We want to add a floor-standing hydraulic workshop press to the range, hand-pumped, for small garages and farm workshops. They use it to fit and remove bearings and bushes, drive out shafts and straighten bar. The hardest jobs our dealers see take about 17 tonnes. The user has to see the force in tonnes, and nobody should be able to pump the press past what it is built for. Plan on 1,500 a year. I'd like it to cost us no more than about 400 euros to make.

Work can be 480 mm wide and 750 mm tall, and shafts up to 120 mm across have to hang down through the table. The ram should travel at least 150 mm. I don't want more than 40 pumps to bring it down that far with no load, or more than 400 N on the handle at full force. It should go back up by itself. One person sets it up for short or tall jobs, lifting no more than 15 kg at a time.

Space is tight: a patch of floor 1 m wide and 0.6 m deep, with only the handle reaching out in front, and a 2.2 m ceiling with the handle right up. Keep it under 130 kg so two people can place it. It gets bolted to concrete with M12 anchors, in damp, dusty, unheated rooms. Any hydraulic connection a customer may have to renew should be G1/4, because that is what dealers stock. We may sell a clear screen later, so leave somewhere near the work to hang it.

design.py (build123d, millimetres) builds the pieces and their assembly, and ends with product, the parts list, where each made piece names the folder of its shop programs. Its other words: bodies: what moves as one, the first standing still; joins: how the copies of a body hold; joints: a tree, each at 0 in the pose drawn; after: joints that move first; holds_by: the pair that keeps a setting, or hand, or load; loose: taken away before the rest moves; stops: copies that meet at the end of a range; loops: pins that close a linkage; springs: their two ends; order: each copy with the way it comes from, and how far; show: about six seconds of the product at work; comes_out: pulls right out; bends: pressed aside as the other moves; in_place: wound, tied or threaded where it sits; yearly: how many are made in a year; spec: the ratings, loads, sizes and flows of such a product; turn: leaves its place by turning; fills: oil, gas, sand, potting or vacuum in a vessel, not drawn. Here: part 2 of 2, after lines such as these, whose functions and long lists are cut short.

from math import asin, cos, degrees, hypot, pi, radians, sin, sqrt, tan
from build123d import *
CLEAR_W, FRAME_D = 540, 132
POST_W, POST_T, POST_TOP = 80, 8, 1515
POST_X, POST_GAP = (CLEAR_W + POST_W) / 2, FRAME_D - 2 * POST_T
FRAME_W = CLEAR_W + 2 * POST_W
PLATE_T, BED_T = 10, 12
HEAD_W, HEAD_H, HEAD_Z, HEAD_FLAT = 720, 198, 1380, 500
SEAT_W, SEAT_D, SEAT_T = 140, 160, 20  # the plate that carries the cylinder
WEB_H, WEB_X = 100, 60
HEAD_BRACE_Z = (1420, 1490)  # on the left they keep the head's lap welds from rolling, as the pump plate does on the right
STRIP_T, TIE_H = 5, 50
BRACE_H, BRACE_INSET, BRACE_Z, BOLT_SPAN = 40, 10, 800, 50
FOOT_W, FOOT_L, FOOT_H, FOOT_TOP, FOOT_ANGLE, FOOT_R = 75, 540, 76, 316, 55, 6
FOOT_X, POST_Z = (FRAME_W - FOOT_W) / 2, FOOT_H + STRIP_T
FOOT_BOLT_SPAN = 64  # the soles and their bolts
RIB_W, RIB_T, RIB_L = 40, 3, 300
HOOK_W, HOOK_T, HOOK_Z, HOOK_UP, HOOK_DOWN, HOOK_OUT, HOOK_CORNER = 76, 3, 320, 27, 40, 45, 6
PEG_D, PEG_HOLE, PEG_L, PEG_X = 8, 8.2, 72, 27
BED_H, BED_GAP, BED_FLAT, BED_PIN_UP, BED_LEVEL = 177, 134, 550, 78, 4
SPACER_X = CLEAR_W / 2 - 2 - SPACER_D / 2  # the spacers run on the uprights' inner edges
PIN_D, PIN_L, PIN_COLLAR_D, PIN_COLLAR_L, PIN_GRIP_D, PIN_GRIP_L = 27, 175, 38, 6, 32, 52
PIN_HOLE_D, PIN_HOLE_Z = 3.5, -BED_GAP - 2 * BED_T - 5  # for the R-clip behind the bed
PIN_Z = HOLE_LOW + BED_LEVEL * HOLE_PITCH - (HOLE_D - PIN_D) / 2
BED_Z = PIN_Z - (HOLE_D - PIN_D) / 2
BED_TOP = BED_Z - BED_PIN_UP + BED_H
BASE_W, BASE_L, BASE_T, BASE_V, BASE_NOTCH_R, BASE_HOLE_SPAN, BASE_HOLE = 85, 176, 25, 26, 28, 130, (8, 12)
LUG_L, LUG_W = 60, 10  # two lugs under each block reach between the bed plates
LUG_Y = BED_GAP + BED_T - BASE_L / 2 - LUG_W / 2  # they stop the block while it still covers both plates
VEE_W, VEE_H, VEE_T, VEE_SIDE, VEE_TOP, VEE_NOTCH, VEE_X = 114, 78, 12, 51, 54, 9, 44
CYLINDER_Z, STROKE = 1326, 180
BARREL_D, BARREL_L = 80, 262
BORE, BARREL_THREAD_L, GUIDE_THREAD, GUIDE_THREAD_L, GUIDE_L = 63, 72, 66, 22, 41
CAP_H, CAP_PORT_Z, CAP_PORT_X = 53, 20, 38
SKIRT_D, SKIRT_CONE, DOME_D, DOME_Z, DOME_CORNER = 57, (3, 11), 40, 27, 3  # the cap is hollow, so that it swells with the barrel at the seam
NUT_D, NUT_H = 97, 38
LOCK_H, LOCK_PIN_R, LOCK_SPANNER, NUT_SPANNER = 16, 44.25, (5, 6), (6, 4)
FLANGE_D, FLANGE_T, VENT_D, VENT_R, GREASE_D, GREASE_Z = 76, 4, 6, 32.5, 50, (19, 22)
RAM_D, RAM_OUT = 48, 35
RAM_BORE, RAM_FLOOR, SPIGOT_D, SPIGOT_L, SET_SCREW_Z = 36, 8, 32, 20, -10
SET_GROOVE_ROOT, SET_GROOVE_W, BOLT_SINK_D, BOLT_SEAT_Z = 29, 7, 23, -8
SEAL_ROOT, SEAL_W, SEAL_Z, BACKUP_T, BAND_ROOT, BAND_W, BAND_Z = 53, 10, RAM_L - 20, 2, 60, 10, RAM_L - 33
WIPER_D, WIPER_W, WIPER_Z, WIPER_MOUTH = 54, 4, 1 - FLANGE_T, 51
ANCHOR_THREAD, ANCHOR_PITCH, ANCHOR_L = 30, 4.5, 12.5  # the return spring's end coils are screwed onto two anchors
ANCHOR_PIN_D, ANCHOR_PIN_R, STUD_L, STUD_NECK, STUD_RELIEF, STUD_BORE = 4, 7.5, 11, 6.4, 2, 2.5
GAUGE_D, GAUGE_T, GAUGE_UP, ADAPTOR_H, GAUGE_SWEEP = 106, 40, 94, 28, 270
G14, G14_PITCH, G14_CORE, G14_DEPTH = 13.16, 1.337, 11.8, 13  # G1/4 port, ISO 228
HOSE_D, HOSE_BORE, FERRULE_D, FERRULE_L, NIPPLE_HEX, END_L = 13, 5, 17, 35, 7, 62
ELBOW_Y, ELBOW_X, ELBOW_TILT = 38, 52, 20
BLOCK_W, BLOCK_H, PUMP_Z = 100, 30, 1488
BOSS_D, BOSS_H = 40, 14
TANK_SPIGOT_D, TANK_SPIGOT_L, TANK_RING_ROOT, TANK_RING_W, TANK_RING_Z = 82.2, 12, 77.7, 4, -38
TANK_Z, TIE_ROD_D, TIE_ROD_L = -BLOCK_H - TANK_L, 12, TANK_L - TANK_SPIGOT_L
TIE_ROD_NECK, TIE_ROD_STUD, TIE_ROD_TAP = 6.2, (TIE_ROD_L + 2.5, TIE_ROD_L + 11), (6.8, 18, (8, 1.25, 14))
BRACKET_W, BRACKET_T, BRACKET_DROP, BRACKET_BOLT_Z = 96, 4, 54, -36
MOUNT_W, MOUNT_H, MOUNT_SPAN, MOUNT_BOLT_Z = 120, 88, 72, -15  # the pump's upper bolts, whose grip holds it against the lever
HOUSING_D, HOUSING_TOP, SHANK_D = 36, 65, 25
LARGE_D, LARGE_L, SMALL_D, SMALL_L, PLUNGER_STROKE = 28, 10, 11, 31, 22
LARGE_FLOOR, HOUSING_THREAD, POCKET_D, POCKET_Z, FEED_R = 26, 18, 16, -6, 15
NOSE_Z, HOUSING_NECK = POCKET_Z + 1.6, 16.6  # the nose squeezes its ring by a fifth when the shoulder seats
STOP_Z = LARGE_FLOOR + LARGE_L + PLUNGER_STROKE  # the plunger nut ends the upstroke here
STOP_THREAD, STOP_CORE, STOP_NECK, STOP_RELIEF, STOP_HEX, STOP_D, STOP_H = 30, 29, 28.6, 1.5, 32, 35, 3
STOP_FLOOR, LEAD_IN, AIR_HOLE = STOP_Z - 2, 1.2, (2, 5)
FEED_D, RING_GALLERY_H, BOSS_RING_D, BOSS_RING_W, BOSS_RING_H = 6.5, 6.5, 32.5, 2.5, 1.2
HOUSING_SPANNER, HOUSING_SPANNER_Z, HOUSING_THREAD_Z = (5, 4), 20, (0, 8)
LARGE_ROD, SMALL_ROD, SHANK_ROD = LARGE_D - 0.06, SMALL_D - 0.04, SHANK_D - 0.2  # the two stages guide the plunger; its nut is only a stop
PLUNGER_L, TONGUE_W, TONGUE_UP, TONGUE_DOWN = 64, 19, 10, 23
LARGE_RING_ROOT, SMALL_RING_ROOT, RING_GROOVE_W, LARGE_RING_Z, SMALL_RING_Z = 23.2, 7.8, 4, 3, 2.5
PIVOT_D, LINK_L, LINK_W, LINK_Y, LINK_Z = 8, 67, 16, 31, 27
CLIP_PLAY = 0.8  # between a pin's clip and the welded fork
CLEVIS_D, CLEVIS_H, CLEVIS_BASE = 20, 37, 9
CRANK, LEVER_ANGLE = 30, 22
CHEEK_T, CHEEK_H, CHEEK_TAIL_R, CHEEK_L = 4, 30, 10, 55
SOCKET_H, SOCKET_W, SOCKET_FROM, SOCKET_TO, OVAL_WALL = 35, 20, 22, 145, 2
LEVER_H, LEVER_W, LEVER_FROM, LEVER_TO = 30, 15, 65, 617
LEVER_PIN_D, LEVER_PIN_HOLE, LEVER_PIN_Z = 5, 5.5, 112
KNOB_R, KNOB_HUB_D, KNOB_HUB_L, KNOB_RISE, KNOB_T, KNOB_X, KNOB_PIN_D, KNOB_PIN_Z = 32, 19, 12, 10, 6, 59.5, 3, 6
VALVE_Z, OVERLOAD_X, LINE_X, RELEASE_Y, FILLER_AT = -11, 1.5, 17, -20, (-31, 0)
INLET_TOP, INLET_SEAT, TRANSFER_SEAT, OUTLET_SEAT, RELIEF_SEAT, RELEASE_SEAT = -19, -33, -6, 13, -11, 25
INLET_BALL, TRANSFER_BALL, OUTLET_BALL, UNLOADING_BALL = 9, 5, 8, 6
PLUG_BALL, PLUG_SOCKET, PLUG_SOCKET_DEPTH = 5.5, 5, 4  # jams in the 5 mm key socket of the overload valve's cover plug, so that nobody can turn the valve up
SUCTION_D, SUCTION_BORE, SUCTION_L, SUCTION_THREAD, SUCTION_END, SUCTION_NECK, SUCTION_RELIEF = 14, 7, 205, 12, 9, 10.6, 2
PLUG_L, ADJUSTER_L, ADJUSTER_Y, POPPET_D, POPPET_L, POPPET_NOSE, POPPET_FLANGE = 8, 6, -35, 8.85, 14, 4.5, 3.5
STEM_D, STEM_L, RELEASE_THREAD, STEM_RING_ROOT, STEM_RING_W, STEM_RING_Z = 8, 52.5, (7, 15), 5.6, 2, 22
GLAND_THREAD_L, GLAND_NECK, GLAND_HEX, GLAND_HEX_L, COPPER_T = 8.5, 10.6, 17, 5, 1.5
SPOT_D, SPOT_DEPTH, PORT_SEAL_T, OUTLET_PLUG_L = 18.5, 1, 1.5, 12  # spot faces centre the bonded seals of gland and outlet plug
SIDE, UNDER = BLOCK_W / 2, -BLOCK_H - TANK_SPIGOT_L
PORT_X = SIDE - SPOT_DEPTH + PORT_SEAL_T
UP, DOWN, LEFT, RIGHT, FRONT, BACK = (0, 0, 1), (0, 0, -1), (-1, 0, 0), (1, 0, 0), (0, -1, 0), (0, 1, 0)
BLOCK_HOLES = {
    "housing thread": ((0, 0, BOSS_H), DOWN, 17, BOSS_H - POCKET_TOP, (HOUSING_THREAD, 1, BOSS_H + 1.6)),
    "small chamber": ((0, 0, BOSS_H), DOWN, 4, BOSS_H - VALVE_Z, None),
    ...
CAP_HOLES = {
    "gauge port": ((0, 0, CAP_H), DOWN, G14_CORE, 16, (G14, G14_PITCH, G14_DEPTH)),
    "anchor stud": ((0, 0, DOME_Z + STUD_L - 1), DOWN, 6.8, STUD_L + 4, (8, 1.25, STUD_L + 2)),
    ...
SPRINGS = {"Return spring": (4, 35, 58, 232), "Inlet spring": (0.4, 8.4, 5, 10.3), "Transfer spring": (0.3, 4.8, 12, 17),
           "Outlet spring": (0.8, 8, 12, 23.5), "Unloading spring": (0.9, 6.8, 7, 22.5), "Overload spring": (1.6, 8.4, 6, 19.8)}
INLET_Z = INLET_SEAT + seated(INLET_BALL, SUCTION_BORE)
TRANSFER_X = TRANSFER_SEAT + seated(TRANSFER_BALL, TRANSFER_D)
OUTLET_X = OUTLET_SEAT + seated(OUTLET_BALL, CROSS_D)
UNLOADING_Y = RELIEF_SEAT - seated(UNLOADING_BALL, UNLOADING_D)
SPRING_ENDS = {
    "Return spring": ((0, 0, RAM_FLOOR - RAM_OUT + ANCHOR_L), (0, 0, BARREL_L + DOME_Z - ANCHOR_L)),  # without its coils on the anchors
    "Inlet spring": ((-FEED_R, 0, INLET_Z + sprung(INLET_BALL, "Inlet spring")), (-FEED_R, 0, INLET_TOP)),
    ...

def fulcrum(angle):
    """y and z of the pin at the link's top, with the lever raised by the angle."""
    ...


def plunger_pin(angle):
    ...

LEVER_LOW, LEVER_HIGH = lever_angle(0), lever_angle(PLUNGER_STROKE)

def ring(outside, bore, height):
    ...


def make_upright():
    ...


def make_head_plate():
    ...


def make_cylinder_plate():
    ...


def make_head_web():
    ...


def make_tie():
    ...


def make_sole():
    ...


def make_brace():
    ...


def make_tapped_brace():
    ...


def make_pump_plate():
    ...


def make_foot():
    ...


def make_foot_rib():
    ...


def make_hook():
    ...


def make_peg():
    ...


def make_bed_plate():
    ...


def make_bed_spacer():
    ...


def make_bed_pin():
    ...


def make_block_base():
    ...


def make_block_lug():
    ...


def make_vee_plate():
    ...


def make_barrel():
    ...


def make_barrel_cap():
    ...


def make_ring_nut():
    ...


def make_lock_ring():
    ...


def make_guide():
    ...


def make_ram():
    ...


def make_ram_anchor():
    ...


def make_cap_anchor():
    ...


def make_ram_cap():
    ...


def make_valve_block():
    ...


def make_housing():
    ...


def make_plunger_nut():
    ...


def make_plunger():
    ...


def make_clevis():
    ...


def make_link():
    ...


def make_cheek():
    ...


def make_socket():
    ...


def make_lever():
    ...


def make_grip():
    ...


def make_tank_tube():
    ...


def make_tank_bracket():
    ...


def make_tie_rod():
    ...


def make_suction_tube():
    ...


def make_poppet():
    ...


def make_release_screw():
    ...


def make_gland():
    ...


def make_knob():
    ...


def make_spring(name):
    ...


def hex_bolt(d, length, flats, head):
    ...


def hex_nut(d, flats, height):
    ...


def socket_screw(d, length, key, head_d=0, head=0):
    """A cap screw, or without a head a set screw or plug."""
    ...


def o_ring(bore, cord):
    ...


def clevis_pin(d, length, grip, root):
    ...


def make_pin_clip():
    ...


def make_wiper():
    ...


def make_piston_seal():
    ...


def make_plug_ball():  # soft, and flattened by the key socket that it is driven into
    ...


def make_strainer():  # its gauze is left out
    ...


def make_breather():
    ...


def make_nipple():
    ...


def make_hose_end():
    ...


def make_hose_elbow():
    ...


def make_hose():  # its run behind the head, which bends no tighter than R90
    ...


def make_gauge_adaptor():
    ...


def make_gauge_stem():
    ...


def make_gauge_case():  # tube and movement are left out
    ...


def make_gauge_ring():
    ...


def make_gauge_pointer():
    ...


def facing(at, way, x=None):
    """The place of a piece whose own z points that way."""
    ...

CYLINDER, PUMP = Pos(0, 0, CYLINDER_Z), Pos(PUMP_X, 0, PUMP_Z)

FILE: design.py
CAP, RAM = CYLINDER * Pos(0, 0, BARREL_L), CYLINDER * Pos(0, 0, -RAM_OUT)
GAUGE = CAP * facing((0, 0, CAP_H + GAUGE_UP), FRONT, RIGHT)
TANK = PUMP * Pos(0, 0, TANK_Z)
PLUNGER = PUMP * Pos(0, 0, plunger_pin(LEVER_ANGLE) - PLUNGER_L)
PIVOTS = [(0, 0, plunger_pin(LEVER_ANGLE)), (0, *fulcrum(LEVER_ANGLE)), (0, LINK_Y, LINK_Z)]
SWING = PUMP * Pos(PIVOTS[0]) * Rot(-LEVER_ANGLE, 0, 0)
SOCKET = SWING * facing((0, 0, 0), FRONT, UP)
LEVER = SOCKET * Pos(OVAL_WALL - (SOCKET_H - LEVER_H) / 2, 0, 0)
RELEASE = PUMP * facing((RELEASE_SEAT, RELEASE_Y, VALVE_Z), RIGHT, FRONT)
KNOB = RELEASE * Pos(0, 0, KNOB_X - RELEASE_SEAT)
ELBOW = PUMP * facing((LINE_X, SIDE + NIPPLE_HEX, VALVE_Z), BACK, RIGHT) * Rot(0, 0, ELBOW_TILT)
BRACE_X = FRAME_W / 2 - BRACE_INSET
PUMP_BRACE_Z = PUMP_Z + TANK_Z + BRACKET_BOLT_Z
BOTH = (-1, 1)
PINS = [facing((x * POST_X, -BED_GAP / 2 - BED_T, PIN_Z), FRONT, (x, 0, 0)) for x in BOTH]
CLIPS = [pin * Pos(0, 0, PIN_HOLE_Z) * Rot(0, 0, -90) for pin in PINS]

if __name__ == "__main__":
    def spring(name, place=PUMP):
        start, end = SPRING_ENDS[name]
        return place * facing(start, Vector(end) - Vector(start)) * make_spring(name)

    brace_places = [(x, BRACE_Z) for x in BOTH] + [(-1, z) for z in HEAD_BRACE_Z]
    foot_bolts = [Pos(x * FOOT_X, y * FOOT_BOLT_SPAN / 2, 0) for x in BOTH for y in BOTH]
    rib_z, jaw = FOOT_H - STRIP_T - RIB_T, SOCKET_W / 2 + CHEEK_T
    m8_places = [*[facing((BRACE_X + HOOK_T, y * BOLT_SPAN / 2, HOOK_Z), RIGHT) for y in BOTH],
                 *[facing((BRACE_X + BRACKET_T, y * BOLT_SPAN / 2, PUMP_BRACE_Z), RIGHT) for y in BOTH]]
    pump_bolts = [facing((FRAME_W / 2, y * MOUNT_SPAN / 2, PUMP_Z + MOUNT_BOLT_Z), LEFT) for y in BOTH]
    relief_places = [PUMP * facing((x, 0, VALVE_Z), FRONT) for x in (-FEED_R, OVERLOAD_X)]
    block_places = [Rot(0, 0, a) * Pos(0.25, 0, BED_TOP) for a in (180, 0)]
    assembly = Compound(children=[
        *[facing((x * POST_X, y * POST_GAP / 2, POST_Z), (0, y, 0), (-y, 0, 0)) * make_upright() for x in BOTH for y in BOTH],  # Upright
        *[facing((0, y * FRAME_D / 2, HEAD_Z), (0, y, 0), (-y, 0, 0)) * make_head_plate() for y in BOTH],  # Head plate
        Pos(0, 0, HEAD_Z - SEAT_T) * make_cylinder_plate(),  # Cylinder plate-1
        *[facing((x * WEB_X - POST_T / 2, 0, HEAD_Z + WEB_H / 2), RIGHT, BACK) * make_head_web() for x in BOTH],  # Head web
        *[facing((0, y * FRAME_D / 2, FOOT_H + TIE_H / 2), (0, y, 0), RIGHT) * make_tie() for y in BOTH],  # Tie
        *[facing((x * POST_X, 0, FOOT_H), UP, (0, x, 0)) * make_sole() for x in BOTH],  # Sole
        *[facing((x * (CLEAR_W / 2 + BRACE_INSET), 0, z), (x, 0, 0), BACK) * make_brace() for x, z in brace_places],  # Brace
        *[facing((BRACE_X, 0, z), LEFT, BACK) * make_tapped_brace() for z in (HOOK_Z, PUMP_BRACE_Z)],  # Tapped brace
        facing((FRAME_W / 2, 0, PUMP_Z - MOUNT_H / 2), RIGHT, BACK) * make_pump_plate(),  # Pump plate-1
        *[facing((x * FOOT_X, 0, 0), UP, BACK) * make_foot() for x in BOTH],  # Foot
        *[facing((x * FOOT_X, 0, FOOT_H - STRIP_T), DOWN, BACK) * make_foot_rib() for x in BOTH],  # Foot rib
        *[place * Pos(0, 0, POST_Z + 2.5) * hex_bolt(12, 35, 18, 7.5) for place in foot_bolts],  # Foot bolt
        *[place * Pos(0, 0, z) * ring(24, 13, 2.5) for z in (POST_Z, rib_z - 2.5) for place in foot_bolts],  # Foot washer
        *[place * Pos(0, 0, rib_z - 2.5 - 10.8) * hex_nut(12, 18, 10.8) for place in foot_bolts],  # Foot nut
        Pos(BRACE_X, 0, HOOK_Z) * make_hook(),  # Hook-1
        Pos(BRACE_X + PEG_X, 0, HOOK_Z - HOOK_DOWN) * make_peg(),  # Peg-1
        *[place * ring(16, 8.4, 1.6) for place in m8_places],  # Washer
        *[place * Pos(0, 0, 1.6) * hex_bolt(8, 16, 13, 5.3) for place in m8_places],  # Bolt
        *[place * ring(24, 13, 2.5) for place in pump_bolts],  # Pump washer
        *[place * Pos(0, 0, 2.5) * hex_bolt(12, 20, 18, 7.5) for place in pump_bolts],  # Pump bolt
        *[facing((0, y * BED_GAP / 2, BED_Z), (0, y, 0), (-y, 0, 0)) * make_bed_plate() for y in BOTH],  # Bed plate
        *[facing((x * SPACER_X, -BED_GAP / 2, BED_Z), BACK) * make_bed_spacer() for x in BOTH],  # Bed spacer
        *[place * make_bed_pin() for place in PINS],  # Bed pin
        *[place * make_pin_clip() for place in CLIPS],  # Pin clip
        *[place * make_block_base() for place in block_places],  # Block base
        *[place * Pos(BASE_W / 2, y * LUG_Y, -LUG_W) * make_block_lug() for place in block_places for y in BOTH],  # Block lug
        *[place * facing((VEE_X - VEE_T / 2, 0, BASE_T), RIGHT, BACK) * make_vee_plate() for place in block_places],  # Vee plate
        CYLINDER * make_barrel(),  # Barrel-1
        CAP * make_barrel_cap(),  # Barrel cap-1
        Pos(0, 0, HEAD_Z - SEAT_T - NUT_H) * make_ring_nut(),  # Ring nut-1
        Pos(0, 0, HEAD_Z) * make_lock_ring(),  # Lock ring-1
        CYLINDER * make_guide(),  # Guide-1
        CYLINDER * Pos(0, 0, WIPER_Z) * make_wiper(),  # Wiper-1
        *[CYLINDER * Pos(x * VENT_R, 0, -FLANGE_T) * ring(VENT_D + 0.3, 2, FLANGE_T) for x in BOTH],  # Vent filter
        RAM * make_ram(),  # Ram-1
        RAM * Pos(0, 0, SEAL_Z + BACKUP_T) * make_piston_seal(),  # Piston seal-1
        RAM * Pos(0, 0, SEAL_Z) * ring(BORE - 0.02, SEAL_ROOT, BACKUP_T),  # Piston backup-1
        RAM * Pos(0, 0, BAND_Z + 0.15) * ring(BORE - 0.06, BAND_ROOT, BAND_W - 0.3),  # Wear band-1
        RAM * Pos(0, 0, RAM_FLOOR) * make_ram_anchor(),  # Ram anchor-1
        RAM * facing((0, 0, BOLT_SEAT_Z), DOWN) * ring(13, 8, 1),  # Bolt seal-1
        RAM * facing((0, 0, BOLT_SEAT_Z - 1), DOWN) * hex_bolt(8, 120, 13, 5.3),  # Spring bolt-1
        CAP * facing((0, 0, DOME_Z), DOWN) * make_cap_anchor(),  # Cap anchor-1
        spring("Return spring", CYLINDER),  # Return spring-1
        RAM * make_ram_cap(),  # Ram cap-1
        RAM * facing((-SET_GROOVE_ROOT / 2 - 12, 0, SET_SCREW_Z), LEFT) * socket_screw(6, 12, 3),  # Set screw-1
        CAP * Pos(0, 0, CAP_H) * make_gauge_adaptor(),  # Gauge adaptor-1
        CAP * Pos(0, 0, CAP_H + ADAPTOR_H) * make_gauge_stem(),  # Gauge stem-1
        GAUGE * make_gauge_case(),  # Gauge case-1
        GAUGE * make_gauge_ring(),  # Gauge ring-1
        GAUGE * Pos(0, 0, 17) * Cylinder(GAUGE_D / 2 - 6, 2),  # Gauge glass-1
        GAUGE * Rot(0, 0, GAUGE_SWEEP - 45) * make_gauge_pointer(),  # Gauge pointer-1
        *[place * make_nipple() for place in (CAP * facing((CAP_PORT_X, 0, CAP_PORT_Z), RIGHT), PUMP * facing((LINE_X, SIDE, VALVE_Z), BACK))],  # Nipple
        CAP * facing((CAP_PORT_X + NIPPLE_HEX, 0, CAP_PORT_Z), RIGHT) * make_hose_end(),  # Hose end-1
        ELBOW * make_hose_elbow(),  # Hose elbow-1
        make_hose(),  # Hose-1
        PUMP * make_valve_block(),  # Valve block-1
        PUMP * Pos(0, 0, TANK_RING_Z + TANK_RING_W / 2) * o_ring(77, 3),  # Tank ring-1
        TANK * make_tank_tube(),  # Tank tube-1
        TANK * make_tank_bracket(),  # Tank bracket-1
        TANK * make_tie_rod(),  # Tie rod-1
        TANK * Pos(0, 0, -BRACKET_T - COPPER_T) * ring(14, 8.2, COPPER_T),  # Sealing washer-1
        TANK * facing((0, 0, -BRACKET_T - COPPER_T), DOWN) * hex_bolt(8, 16, 13, 5.3),  # Bolt-5
        PUMP * Pos(*FILLER_AT) * make_breather(),  # Breather-1
        PUMP * Pos(-FEED_R, 0, INLET_SEAT - SUCTION_L) * make_suction_tube(),  # Suction tube-1
        PUMP * Pos(-FEED_R, 0, INLET_SEAT - SUCTION_L) * make_strainer(),  # Strainer-1
        PUMP * Pos(-FEED_R, 0, INLET_Z) * Sphere(INLET_BALL / 2),  # Inlet ball-1
        PUMP * Pos(TRANSFER_X, 0, VALVE_Z) * Sphere(TRANSFER_BALL / 2),  # Transfer ball-1
        PUMP * Pos(OUTLET_X, 0, VALVE_Z) * Sphere(OUTLET_BALL / 2),  # Outlet ball-1
        PUMP * Pos(-FEED_R, UNLOADING_Y, VALVE_Z) * Sphere(UNLOADING_BALL / 2),  # Unloading ball-1
        PUMP * facing((OVERLOAD_X, RELIEF_SEAT, VALVE_Z), FRONT) * make_poppet(),  # Poppet-1
        spring("Inlet spring"),  # Inlet spring-1
        spring("Transfer spring"),  # Transfer spring-1
        spring("Outlet spring"),  # Outlet spring-1
        spring("Unloading spring"),  # Unloading spring-1
        spring("Overload spring"),  # Overload spring-1
        *[PUMP * facing((PORT_X, y, VALVE_Z), LEFT) * ring(18, 12, PORT_SEAL_T) for y in (0, RELEASE_Y)],  # Port seal
        PUMP * facing((PORT_X, 0, VALVE_Z), RIGHT) * socket_screw(12, OUTLET_PLUG_L, 6, 17, 3),  # Outlet plug-1
        *[place * Pos(0, 0, ADJUSTER_L - ADJUSTER_Y) * socket_screw(10, ADJUSTER_L, 5) for place in relief_places],  # Adjuster
        *[place * Pos(0, 0, SIDE) * socket_screw(10, PLUG_L, 5) for place in relief_places],  # Cover plug
        relief_places[1] * Pos(0, 0, SIDE - PLUG_SOCKET_DEPTH + PLUG_BALL / 2) * make_plug_ball(),  # Plug ball-1
        RELEASE * make_release_screw(),  # Release screw-1
        RELEASE * Pos(0, 0, STEM_RING_Z + STEM_RING_W / 2) * o_ring(5.5, 1.5),  # Stem ring-1
        RELEASE * Pos(0, 0, PORT_X - RELEASE_SEAT) * make_gland(),  # Gland-1
        KNOB * make_knob(),  # Knob-1
        KNOB * facing((0, 0, KNOB_PIN_Z), RIGHT) * Cylinder(KNOB_PIN_D / 2, 18),  # Knob pin-1
        PUMP * make_housing(),  # Housing-1
        PUMP * Pos(0, 0, (POCKET_Z + NOSE_Z) / 2) * o_ring(12, 2),  # Nose ring-1
        PUMP * Pos(0, 0, BOSS_H - BOSS_RING_H / 2) * o_ring(BOSS_RING_D - 1.5, 1.5),  # Housing ring-1
        PUMP * Pos(0, 0, HOUSING_TOP) * make_plunger_nut(),  # Plunger nut-1
        PLUNGER * make_plunger(),  # Plunger-1
        PLUNGER * Pos(0, 0, LARGE_RING_Z + RING_GROOVE_W / 2) * o_ring(23, 3),  # Large ring-1
        PLUNGER * Pos(0, 0, SMALL_RING_Z - SMALL_L + 1.5) * o_ring(7.5, 2),  # Small ring-1
        PLUNGER * Pos(0, 0, SMALL_RING_Z - SMALL_L + RING_GROOVE_W - 1) * ring(SMALL_ROD, SMALL_RING_ROOT, 1),  # Backup ring-1
        PUMP * Pos(0, LINK_Y, 0) * make_clevis(),  # Clevis-1
        PUMP * Pos(0, LINK_Y, CLEVIS_BASE) * socket_screw(8, 20, 6, 13, 8),  # Clevis screw-1
        PUMP * facing((-TONGUE_W / 2, LINK_Y, LINK_Z), RIGHT, Vector(PIVOTS[1]) - Vector(PIVOTS[2])) * Pos(LINK_L / 2, 0) * make_link(),  # Link-1
        *[SWING * facing((x * SOCKET_W / 2, 0, 0), (x, 0, 0), FRONT) * make_cheek() for x in BOTH],  # Cheek
        SOCKET * make_socket(),  # Socket-1
        *[PUMP * Pos(at) * facing((jaw, 0, 0), RIGHT) * clevis_pin(PIVOT_D, 33, 2 * jaw, 6) for at in PIVOTS],  # Pivot pin
        *[PUMP * Pos(at) * facing((-jaw - CLIP_PLAY - 0.03, 0, 0), LEFT) * ring(12, 6, 0.7) for at in PIVOTS],  # Clip
        LEVER * make_lever(),  # Lever-1
        SOCKET * facing((-SOCKET_H / 2, 0, LEVER_PIN_Z), LEFT) * clevis_pin(LEVER_PIN_D, 40, SOCKET_H, 4),  # Lever pin-1
        SOCKET * facing((SOCKET_H / 2 + CLIP_PLAY + 0.03, 0, LEVER_PIN_Z), RIGHT) * ring(9, 4, 0.7),  # Lever clip-1
        LEVER * Pos(0, 0, LEVER_TO) * make_grip(),  # Grip-1
    ])

S235, S355, C45, ALLOY, FREE_CUT = "mild steel S235", "structural steel S355", "steel C45", "alloy steel 42CrMo4", "free-cutting steel 11SMnPb30"
BLACK, BLUE, ZINC, BLACKENED = "#26262c paint", "#1238b0 paint", "zinc steel", "blackened steel"
GAUGE_UNIT, HOSE_UNIT = "pressure gauge 100 mm, 1000 bar, scaled in tonnes, G1/4", "hydraulic hose DN5, 700 bar, crimped G1/4 swivel ends"
FORCE = 196000
BAR = round(40 * FORCE / (pi * BORE**2))


def at(place, *point):
    return tuple((place * Pos(point or (0, 0, 0))).position)


def thread(male, d, pitch, z0, z1):
    return {"male": male, "d": d, "pitch": pitch, "from": [0, 0, z0], "to": [0, 0, z1]}


def tapped(holes):
    return [{"male": False, "d": t[0], "pitch": t[1], "from": mouth, "to": tuple(Vector(mouth) + Vector(way) * t[2])}
            for mouth, way, _, _, t in holes.values() if t]


def made(material, finish, *names, **more):
    return {name: {"folder": name.lower().replace(" ", "_"), "material": material, "finish": finish, **more} for name in names}


def unit(what, material, finish, *threads, **more):
    return {"bought": what, "material": material, "finish": finish, **({"threads": list(threads)} if threads else {}), **more}


def copies(name, count):
    return [f"{name}-{k + 1}" for k in range(count)]


def put(way, travel, *names):
    return {"put": [name if name[0] == "@" or name[-1].isdigit() else name + "-1" for name in names], "from": way, "travel": travel}


def first(name):
    return {"put": [name + "-1"]}


def stretched(name):  # seals are stretched or folded into their grooves, and split rings sprung open
    return {"put": [name + "-1"], "in_place": "opened"}


def valve(name, point, way, lift):  # no stop sets the lift: the flow raises the valve about this far against its spring
    return {"name": name, "type": "slide", "on": "frame", "moves": name, "at": at(PUMP, *point), "axis": way, "range": [0, lift], "holds_by": "load"}


def spring_between(name, start, end, place=PUMP):
    return {"copy": name + "-1", "from": [start, at(place, *SPRING_ENDS[name][0])], "to": [end, at(place, *SPRING_ENDS[name][1])]}


def pump_stroke(ram, pointer=0):
    return [{"move": {"lever": LEVER_HIGH - LEVER_ANGLE}, "seconds": 0.4},
            {"move": {"lever": LEVER_LOW - LEVER_ANGLE, "ram": ram, "pointer": pointer}, "seconds": 0.6}]


LEVER_WAY = tuple(SOCKET.z_axis.direction)
LEVER_UNDERSIDE = tuple(-SOCKET.x_axis.direction)
SIDES, CLIP_OUT = (("left", -1), ("right", 1)), 75
PIN_OUT = {"left clip": CLIP_OUT, "right clip": CLIP_OUT, "left pin": PIN_L, "right pin": PIN_L}
BED_RANGE = [FOOT_H + TIE_H - BED_Z + BED_PIN_UP, HEAD_Z - SEAT_T - BED_TOP]
PISTON_TOP = at(CAP, 23, 0, 0)

product = {
    "name": "Hydraulic H-frame workshop press, 20 t",
    "yearly": 1500,
    "pieces": {
        **made(S355, BLACK, "Upright", "Head plate", "Cylinder plate", "Block base", "Vee plate", "Foot", "Cheek", "Socket", "Link", "Clevis"),
        **made(S235, BLACK, "Head web", "Tie", "Sole", "Brace", "Tapped brace", "Pump plate", "Foot rib", "Tank tube", "Tank bracket", "Block lug"),
        **made(S355, BLUE, "Bed plate"), **made(S235, BLUE, "Bed spacer"),
        **made(S355, ZINC, "Hook", "Peg", "Lever"),
        **made(C45, "steel", "Ram anchor", threads=[thread(True, ANCHOR_THREAD, ANCHOR_PITCH, 0, ANCHOR_L), thread(False, 8, 1.25, 0, ANCHOR_L)]),
        **made(C45, "steel", "Cap anchor", threads=[thread(True, ANCHOR_THREAD, ANCHOR_PITCH, 0, ANCHOR_L), thread(True, 8, 1.25, -STUD_L, -STUD_RELIEF)]),
        **made(ALLOY, BLACKENED, "Bed pin"), **made(ALLOY, "chrome", "Ram", "Plunger"),
        **made(C45, ZINC, "Ram cap"), **made(ALLOY, "steel", "Poppet"),
        **made("zinc", "chrome", "Knob"), **made("TPE", "#202024 plastic", "Grip"), **made("spring steel", "steel", *SPRINGS),
        **made(ALLOY, BLACK, "Barrel", threads=[thread(True, BARREL_D, 2, 0, BARREL_THREAD_L), thread(False, GUIDE_THREAD, 1.5, 0, GUIDE_THREAD_L)]),
        **made(S355, BLACK, "Barrel cap", threads=tapped(CAP_HOLES)),
        **made(C45, BLACKENED, "Ring nut", threads=[thread(False, BARREL_D, 2, 0, NUT_H)]),
        **made(C45, BLACKENED, "Lock ring", threads=[thread(False, BARREL_D, 2, 0, LOCK_H)]),
        **made("ductile iron GJS-600", "steel", "Guide", threads=[thread(True, GUIDE_THREAD, 1.5, 3, GUIDE_THREAD_L)]),
        **made(C45, BLACK, "Valve block", threads=tapped(BLOCK_HOLES)),
        **made(ALLOY, BLACK, "Housing", threads=[thread(True, HOUSING_THREAD, 1, *HOUSING_THREAD_Z), thread(False, STOP_THREAD, 1, STOP_FLOOR + STOP_RELIEF, HOUSING_TOP)]),
        **made(C45, BLACKENED, "Plunger nut", threads=[thread(True, STOP_THREAD, 1, STOP_Z - HOUSING_TOP, -STOP_RELIEF)]),
        **made(FREE_CUT, "steel", "Tie rod", threads=[thread(True, 8, 1.25, *TIE_ROD_STUD), thread(False, 8, 1.25, 0, TIE_ROD_TAP[2][2])]),
        **made(S235, "steel", "Suction tube", threads=[thread(True, SUCTION_THREAD, 1, z, z + SUCTION_END) for z in (0, SUCTION_L - SUCTION_END)]),
        **made(ALLOY, BLACKENED, "Release screw", threads=[thread(True, 12, 1, *RELEASE_THREAD)]),
        **made(FREE_CUT, BLACKENED, "Gland", threads=[thread(True, 12, 1, -GLAND_THREAD_L, -2)]),
        **{name: {"bought": size} for name, size in {
            "Foot bolt": "ISO4017 M12x35", "Foot washer": "ISO7089 M12", "Foot nut": "ISO4032 M12", "Bolt": "ISO4017 M8x16",
            "Washer": "ISO7089 M8", "Spring bolt": "ISO4017 M8x120", "Pump bolt": "ISO4017 M12x20", "Pump washer": "ISO7089 M12",
            "Set screw": "ISO4026 M6x12", "Clevis screw": "ISO4762 M8x20", "Lever clip": "DIN6799 4", "Clip": "DIN6799 6",
            "Inlet ball": f"BALL {INLET_BALL}", "Transfer ball": f"BALL {TRANSFER_BALL}", "Outlet ball": f"BALL {OUTLET_BALL}",
            "Unloading ball": f"BALL {UNLOADING_BALL}", "Tank ring": "ORING 77x3", "Stem ring": "ORING 5.5x1.5",
            "Housing ring": "ORING 31x1.5", "Large ring": "ORING 23x3"}.items()},
        "Small ring": unit("ORING 7.5x2 polyurethane 92 Shore A", "rubber PU", "blue rubber"),
        "Nose ring": unit("ORING 12x2 polyurethane 92 Shore A", "rubber PU", "blue rubber"),
        "Wiper": unit("single-lip rod wiper 48 x 54 x 4", "rubber NBR", "black rubber"),
        "Vent filter": unit("felt filter plug 6.3 x 4", "felt", "grey felt"),
        "Piston seal": unit("piston U-seal 63 x 53 x 7.5, 700 bar with its back-up ring", "rubber PU", "blue rubber"),
        "Piston backup": unit("split back-up ring 53 x 63 x 2", "acetal (POM)", "white plastic", flexible=True),
        "Wear band": unit("split guide ring 63 x 60 x 9.7", "PA6-GF30", "black plastic", flexible=True),
        "Backup ring": unit("split back-up ring 7.8 x 11 x 1", "acetal (POM)", "white plastic"),
        "Sealing washer": unit("sealing washer DIN 7603 8 x 14 x 1.5", "copper", "copper"),
        "Port seal": unit("self-centring bonded seal M12, 18 x 1.5, steel and NBR, 1250 bar burst", "steel", ZINC),
        "Bolt seal": unit("self-centring bonded seal M8, 13 x 1, steel and NBR, 1350 bar burst", "steel", ZINC),
        "Outlet plug": unit("collar screw plug DIN 908 M12x1.5", "steel", BLACKENED, thread(True, 12, 1.5, 0, -OUTLET_PLUG_L)),
        "Cover plug": unit("taper plug DIN 906 M10x1", "steel", BLACKENED, thread(True, 10, 1, 0, -PLUG_L)),
        "Plug ball": unit(f"soft steel ball {PLUG_BALL}", "steel", "steel"),
        "Adjuster": unit("set screw DIN 913 M10x1 x 6 with locking patch", "steel", BLACKENED, thread(True, 10, 1, 0, -ADJUSTER_L)),
        "Breather": unit("breather and filler plug M12x1.5 with dipstick", "brass", "brass", thread(True, 12, 1.5, 0, -10)),
        "Strainer": unit("suction strainer M12x1", "brass", "brass", thread(False, SUCTION_THREAD, 1, -1, SUCTION_END)),
        "Pin clip": unit("R-clip 3 for a 27 pin", "spring steel", ZINC, flexible=True),
        "Pivot pin": unit("hardened clevis pin 8 x 33 with clip groove", "steel", ZINC),
        "Lever pin": unit("clevis pin 5 x 40 with clip groove", "steel", ZINC),
        "Knob pin": unit("spring pin ISO 8752 3 x 18", "spring steel", "steel"),
        "Nipple": unit("double nipple G1/4 with captive seal, 700 bar", "steel", BLACKENED, thread(True, G14, G14_PITCH, 0, -11), thread(True, G14, G14_PITCH, NIPPLE_HEX, NIPPLE_HEX + 10)),
        "Hose": unit(HOSE_UNIT, "rubber NBR", "black rubber"),
        "Hose end": unit(HOSE_UNIT, "steel", ZINC, thread(False, G14, G14_PITCH, 2, 10)),
        "Hose elbow": unit(HOSE_UNIT, "steel", ZINC, thread(False, G14, G14_PITCH, 2, 10)),
        "Gauge adaptor": unit("gauge adaptor G1/4 with captive seals, 700 bar", "steel", ZINC, thread(True, G14, G14_PITCH, 0, -11), thread(False, G14, G14_PITCH, ADAPTOR_H - 16, ADAPTOR_H - 4)),
        "Gauge stem": unit(GAUGE_UNIT, "brass", "brass", thread(True, G14, G14_PITCH, -16, -2)),
        "Gauge case": unit(GAUGE_UNIT, "steel", BLACK, grams=350),
        "Gauge ring": unit(GAUGE_UNIT, "aluminium", "chrome", grams=15),
        "Gauge glass": unit(GAUGE_UNIT, "PC", "clear"),
        "Gauge pointer": unit(GAUGE_UNIT, "aluminium", "white paint"),
    },
    "bodies": {
        "frame": ["Upright-1"],
        "bed": [*copies("Bed plate", 2), *copies("Bed spacer", 2)],
        "left pin": ["Bed pin-1"], "right pin": ["Bed pin-2"], "left clip": ["Pin clip-1"], "right clip": ["Pin clip-2"],
        "left block": ["Block base-1", "Vee plate-1", "Block lug-1", "Block lug-2"], "right block": ["Block base-2", "Vee plate-2", "Block lug-3", "Block lug-4"],
        "ram": ["Ram-1", "Piston seal-1", "Piston backup-1", "Wear band-1", "Ram anchor-1", "Bolt seal-1", "Spring bolt-1", "Ram cap-1", "Set screw-1"],
        "pointer": ["Gauge pointer-1"],
        "plunger": ["Plunger-1", "Large ring-1", "Small ring-1", "Backup ring-1"],
        "link": ["Link-1"],
        "lever": ["Socket-1", *copies("Cheek", 2), "Lever-1", "Lever pin-1", "Lever clip-1", "Grip-1", *copies("Pivot pin", 2), *copies("Clip", 2)],
        "release": ["Release screw-1", "Stem ring-1", "Knob-1", "Knob pin-1"],
        "inlet": ["Inlet ball-1"], "transfer": ["Transfer ball-1"], "outlet": ["Outlet ball-1"],
        "unloading": ["Unloading ball-1"], "overload": ["Poppet-1"],
    },
    "joins": [
        # MIG fillet welds
        *[[f"Upright-{k + 1}", f"{part}-{k % 2 + 1}", "weld"] for k in range(4) for part in ("Head plate", "Tie")],
        *[[f"Upright-{k + 1}", f"{part}-{k // 2 + 1}", "weld"] for k in range(4) for part in ("Sole", "Brace")],
        *[[post, brace, "weld"] for post in ("Upright-1", "Upright-2") for brace in ("Brace-3", "Brace-4")],
        *[[post, part, "weld"] for post in ("Upright-3", "Upright-4") for part in (*copies("Tapped brace", 2), "Pump plate-1")],
        *[[plate, part, "weld"] for plate in copies("Head plate", 2) for part in (*copies("Head web", 2), "Cylinder plate-1")],
        *[[web, "Cylinder plate-1", "weld"] for web in copies("Head web", 2)],
        *[[plate, spacer, "weld"] for plate in copies("Bed plate", 2) for spacer in copies("Bed spacer", 2)],
        *[[f"{a}-{k}", f"{b}-{k}", "weld"] for a, b in (("Foot", "Foot rib"), ("Block base", "Vee plate")) for k in (1, 2)],
        *[[f"Block lug-{k + 1}", f"Block base-{k // 2 + 1}", "weld"] for k in range(4)],  # on their inner sides
        *[[cheek, "Socket-1", "weld"] for cheek in copies("Cheek", 2)],
        ["Hook-1", "Peg-1", "weld"], ["Tank tube-1", "Tank bracket-1", "weld"],
        ["Barrel-1", "Barrel cap-1", "weld"],  # full-penetration butt weld in a V: preheated, and tempered before the bore is honed
        # Screwed in to their shoulders, and sealed and locked with anaerobic adhesive
        ["Suction tube-1", "Valve block-1", "glue"], ["Cap anchor-1", "Barrel cap-1", "glue"], ["Plunger nut-1", "Housing-1", "glue"],
        *[[plug, "Guide-1", "press"] for plug in copies("Vent filter", 2)],
        ["Grip-1", "Lever-1", "press"],
        ["Plug ball-1", "Cover plug-2", "press"],
        ["Knob pin-1", "Knob-1", "press"], ["Knob pin-1", "Release screw-1", "press"],
    ],

    "joints": [
        {"name": "plunger", "type": "slide", "on": "frame", "moves": "plunger", "at": at(PLUNGER), "axis": UP},
        {"name": "lever", "type": "hinge", "on": "plunger", "moves": "lever", "at": at(SWING), "axis": LEFT,
         "range": [LEVER_LOW - LEVER_ANGLE, LEVER_HIGH - LEVER_ANGLE], "holds_by": "posed"},  # the oil under the plunger and the drag of its seals keep it up
        {"name": "link", "type": "hinge", "on": "frame", "moves": "link", "at": at(PUMP, *PIVOTS[2]), "axis": RIGHT},
        # Oil couples the ram to the plunger and the pointer to the load; their joints stand alone
        {"name": "ram", "type": "slide", "on": "frame", "moves": "ram", "at": at(CYLINDER), "axis": DOWN, "range": [0, STROKE], "holds_by": "load"},
        {"name": "release", "type": "screw", "on": "frame", "moves": "release", "at": at(RELEASE), "axis": RIGHT, "pitch": 1, "range": [0, 720]},
        {"name": "pointer", "type": "hinge", "on": "frame", "moves": "pointer", "at": at(GAUGE), "axis": BACK, "range": [0, GAUGE_SWEEP], "holds_by": "load"},
        valve("inlet", (-FEED_R, 0, INLET_Z), UP, 2), valve("transfer", (TRANSFER_X, 0, VALVE_Z), RIGHT, 2),
        valve("outlet", (OUTLET_X, 0, VALVE_Z), RIGHT, 2), valve("unloading", (-FEED_R, UNLOADING_Y, VALVE_Z), FRONT, 2),
        valve("overload", (OVERLOAD_X, RELIEF_SEAT, VALVE_Z), FRONT, 0.5),
        # The blocks lie loose, and are lifted off toward the user; they also slide along the bed
        *[{"name": f"{side} block", "type": "slide", "on": "bed", "moves": f"{side} block", "at": (x * VEE_X, 0, BED_TOP), "axis": (0, -0.6, 0.8),
           "range": [0, 300], "loose": True} for side, x in SIDES],
        *[{"name": f"{side} clip", "type": "slide", "on": f"{side} pin", "moves": f"{side} clip", "axis": (x, 0, 0),
           "at": at(clip), "range": [0, CLIP_OUT], "comes_out": True} for (side, x), clip in zip(SIDES, CLIPS)],
        # With its clips out, the bed is lifted by hand to draw the pins, and rests at one of six holes
        *[{"name": f"{side} pin", "type": "slide", "on": "frame", "moves": f"{side} pin", "at": (x * POST_X, 0, PIN_Z), "axis": FRONT,
           "range": [0, PIN_L], "after": {f"{side} clip": CLIP_OUT}, "comes_out": True} for side, x in SIDES],
        {"name": "bed", "type": "slide", "on": "frame", "moves": "bed", "at": (0, 0, BED_Z), "axis": UP, "after": PIN_OUT,
         "range": BED_RANGE, "holds_by": ["Bed pin-1", "Bed plate-1"]},
    ],
    "bends": [[f"Pin clip-{k}", f"Bed pin-{k}"] for k in (1, 2)],
    "loops": [{"between": ["lever", "link"], "at": at(PUMP, *PIVOTS[1]), "axis": RIGHT}],
    "stops": [{"joint": "ram", "at": 0, "between": ["Ram-1", "Barrel cap-1"]}, {"joint": "ram", "at": STROKE, "between": ["Ram-1", "Guide-1"]},
              {"joint": "lever", "at": LEVER_LOW - LEVER_ANGLE, "between": ["Plunger-1", "Housing-1"]},
              {"joint": "lever", "at": LEVER_HIGH - LEVER_ANGLE, "between": ["Plunger-1", "Plunger nut-1"]},
              {"joint": "bed", "at": BED_RANGE[0], "between": ["Bed plate-1", "Tie-1"]},
              {"joint": "bed", "at": BED_RANGE[1], "between": ["Bed plate-1", "Cylinder plate-1"]},
              {"joint": "release", "at": 0, "between": ["Release screw-1", "Valve block-1"]},
              {"joint": "release", "at": 720, "between": ["Release screw-1", "Gland-1"]}],
    "springs": [spring_between("Return spring", "ram", "frame", CYLINDER), spring_between("Inlet spring", "inlet", "frame"),
                spring_between("Transfer spring", "transfer", "outlet"), spring_between("Outlet spring", "outlet", "frame"),
                spring_between("Unloading spring", "unloading", "frame"), spring_between("Overload spring", "overload", "frame")],
    "order": [
        first("Sole"), put(UP, 50, "Sole-2"), put(UP, 50, *copies("Upright", 4)),
        put(LEFT, 100, "Brace-1", "Brace-3", "Brace-4"), put(RIGHT, 100, "Brace-2"), put(RIGHT, 50, *copies("Tapped brace", 2)), put(RIGHT, 50, "Pump plate"),
        put(FRONT, 50, "Tie-1", "Head plate-1"), put(BACK, 50, "Tie-2", "Head plate-2"), put(DOWN, 50, "Cylinder plate"), put(UP, 220, *copies("Head web", 2)),
        {"group": "bed", "steps": [first("Bed plate"), put(BACK, 50, *copies("Bed spacer", 2)), put(BACK, 50, "Bed plate-2")]},
        {**put(FRONT, 200, "@bed"), "turn": {"at": (0, 0, BED_Z), "axis": BACK, "angle": 90}},
        put(FRONT, PIN_L + 10, *copies("Bed pin", 2)), put(LEFT, CLIP_OUT, "Pin clip-1"), put(RIGHT, CLIP_OUT, "Pin clip-2"),
        *[step for k in (1, 2) for step in ({"group": f"foot {k}", "steps": [{"put": [f"Foot-{k}"]}, put(DOWN, 50, f"Foot rib-{k}")]}, put(DOWN, 50, f"@foot {k}"))],
        put(UP, 60, *copies("Foot washer", 4)), put(UP, 60, *copies("Foot bolt", 4)),
        put(DOWN, 40, *copies("Foot washer", 8)[4:]), put(DOWN, 40, *copies("Foot nut", 4)),
        {"group": "hook", "steps": [first("Hook"), put(UP, 50, "Peg")]}, put(RIGHT, 30, "@hook"),
        put(RIGHT, 50, *copies("Washer", 2)), put(RIGHT, 50, *copies("Bolt", 2)),
        {"group": "ram", "steps": [first("Ram"), stretched("Piston seal"), stretched("Piston backup"), stretched("Wear band")]},
        {"group": "guide", "steps": [first("Guide"), stretched("Wiper")]},
        # The spring goes in at its free length; the long bolt then reaches its lower anchor and draws it down to the ram's floor
        {"group": "spring", "steps": [first("Return spring"), put(UP, 30, "Cap anchor"), put(DOWN, 30, "Ram anchor")]},
        {"group": "cylinder", "steps": [
            first("Barrel"), put(UP, 30, "Barrel cap"), put(DOWN, 310, "@spring"), put(DOWN, 300, "@ram"), put(DOWN, 20, "Bolt seal"),
            put(DOWN, 140, "Spring bolt"), put(DOWN, 110, "@guide"), put(DOWN, 10, *copies("Vent filter", 2)), put(DOWN, 140, "Lock ring")]},
        put(UP, 330, "@cylinder"), put(DOWN, 100, "Ring nut"), put(DOWN, 30, "Ram cap"), put(LEFT, 20, "Set screw"),
        {"group": "suction", "steps": [first("Suction tube"), put(DOWN, 20, "Strainer")]},
        {"group": "tank", "steps": [first("Tank bracket"), put(UP, 20, "Tank tube")]},
        {"group": "release", "steps": [first("Release screw"), stretched("Stem ring")]},
        {"group": "plunger", "steps": [first("Plunger"), stretched("Large ring"), stretched("Small ring"), stretched("Backup ring")]},
        {"group": "socket", "steps": [first("Socket"), put(LEFT, 20, "Cheek-1"), put(RIGHT, 20, "Cheek-2")]},
        {"group": "pump", "steps": [
            first("Valve block"), stretched("Tank ring"), put(DOWN, 20, "Tie rod"),
            put(DOWN, 30, "Inlet spring"), put(DOWN, 30, "Inlet ball"), put(DOWN, 30, "@suction"),
            *[put(RIGHT, 70, name) for name in ("Transfer ball", "Transfer spring", "Outlet ball", "Outlet spring", "Port seal-1", "Outlet plug",
                                                "@release", "Port seal-2", "Gland", "Knob")],
            put(FRONT, 30, "Knob pin"),
            put(FRONT, 50, "Unloading ball", "Poppet"), put(FRONT, 50, "Unloading spring", "Overload spring"),
            put(FRONT, 30, *copies("Adjuster", 2)), put(FRONT, 30, *copies("Cover plug", 2)),
            put(DOWN, 240, "@tank"), put(DOWN, 20, "Sealing washer"), put(DOWN, 30, "Bolt-5"),
            put(UP, 80, "Breather", "Nose ring", "Housing ring"), put(UP, 30, "Housing"), put(UP, 100, "@plunger"), put(UP, 70, "Plunger nut"),
            put(UP, 20, "Clevis"), put(UP, 60, "Clevis screw"), put(UP, 30, "Link"), put(UP, 50, "@socket"),
            put(RIGHT, 50, *copies("Pivot pin", 3)), put(UP, 15, *copies("Clip", 3))]},
        put(RIGHT, 50, "@pump"), put(RIGHT, 50, "Washer-3", "Washer-4"), put(RIGHT, 50, "Bolt-3", "Bolt-4"),
        put(LEFT, 50, *copies("Pump washer", 2)), put(LEFT, 50, *copies("Pump bolt", 2)),
        put(LEVER_WAY, 100, "Lever"), put(LEVER_UNDERSIDE, 50, "Lever pin"), put(RIGHT, 15, "Lever clip"), put(LEVER_WAY, 120, "Grip"),
        put(UP, 20, "Gauge adaptor"), put(UP, 20, "Gauge stem", "Gauge case", "Gauge ring", "Gauge glass", "Gauge pointer"),
        put(RIGHT, 20, "Nipple-1"), put(BACK, 20, "Nipple-2"), put(RIGHT, 20, "Hose end"), put(BACK, 20, "Hose elbow"),
        {"put": ["Hose-1"], "in_place": "threaded"},  # it comes crimped to its ends, and is bent into place as their nuts are screwed on
        put(FRONT, 30, "Plug ball"),  # driven in once the overload valve is set
        *[step for k in (1, 2) for step in (
            {"group": f"block {k}", "steps": [{"put": [f"Block base-{k}"]}, put(UP, 20, f"Vee plate-{k}"), put(DOWN, 20, *copies("Block lug", 2 * k)[-2:])]},
            put(UP, 50, f"@block {k}"))],
    ],
    "show": [*pump_stroke(60), *pump_stroke(120), *pump_stroke(STROKE), *pump_stroke(STROKE, 170),
             {"move": {"release": 360, "pointer": 0}, "seconds": 0.7}, {"move": {"ram": 0, "lever": 0}, "seconds": 1.2}, {"move": {"release": 0}, "seconds": 0.4}],
    # It stands by itself, but is anchored through its feet before it is pumped hard; the anchors are left out
    "fills": [{"in": "Tank tube-1", "of": "mineral oil", "litres": 1.0}],
    "spec": {
        "size": [850, None, 1830], "grams": 117000,
        "mates": [["Barrel cap-1", "G1/4 port", at(CAP, 0, 0, CAP_H), UP], ["Barrel cap-1", "G1/4 port", at(CAP, CAP_PORT_X, 0, CAP_PORT_Z), RIGHT],
                  ["Valve block-1", "G1/4 port", at(PUMP, LINE_X, SIDE, VALVE_Z), BACK]],
        "work": [{"drive": "lever", "by": "arm", "out": "plunger", "travel": PLUNGER_STROKE, "newtons": round(FORCE * (SMALL_D / BORE)**2)},
                 {"drive": "ram", "by": "fluid", "out": "ram", "travel": STROKE, "newtons": FORCE, "rated": FORCE}],
        "loads": [{"in": "Barrel-1", "bar": BAR}, {"joint": "lever", "newtons": 350},
                  *[{"on": base, "newtons": FORCE / 2, "way": DOWN} for base in copies("Block base", 2)],
                  {"on": "Barrel cap-1", "newtons": FORCE, "way": UP}],
        "flows": [{"of": "oil", "bar": BAR, "in": at(PUMP, -FEED_R, 0, INLET_SEAT - 20), "out": PISTON_TOP,
                   "open": {"inlet": 2, "transfer": 2, "outlet": 2}, "shut": {"inlet": 0, "transfer": 0, "outlet": 0}, "bore": 2},
                  {"of": "oil", "bar": BAR, "in": PISTON_TOP, "out": at(PUMP, RELEASE_SEAT + 2.5, RELEASE_Y, UNDER + 2),
                   "open": {"release": 720}, "shut": {"release": 0}, "bore": 2}],
    },
}
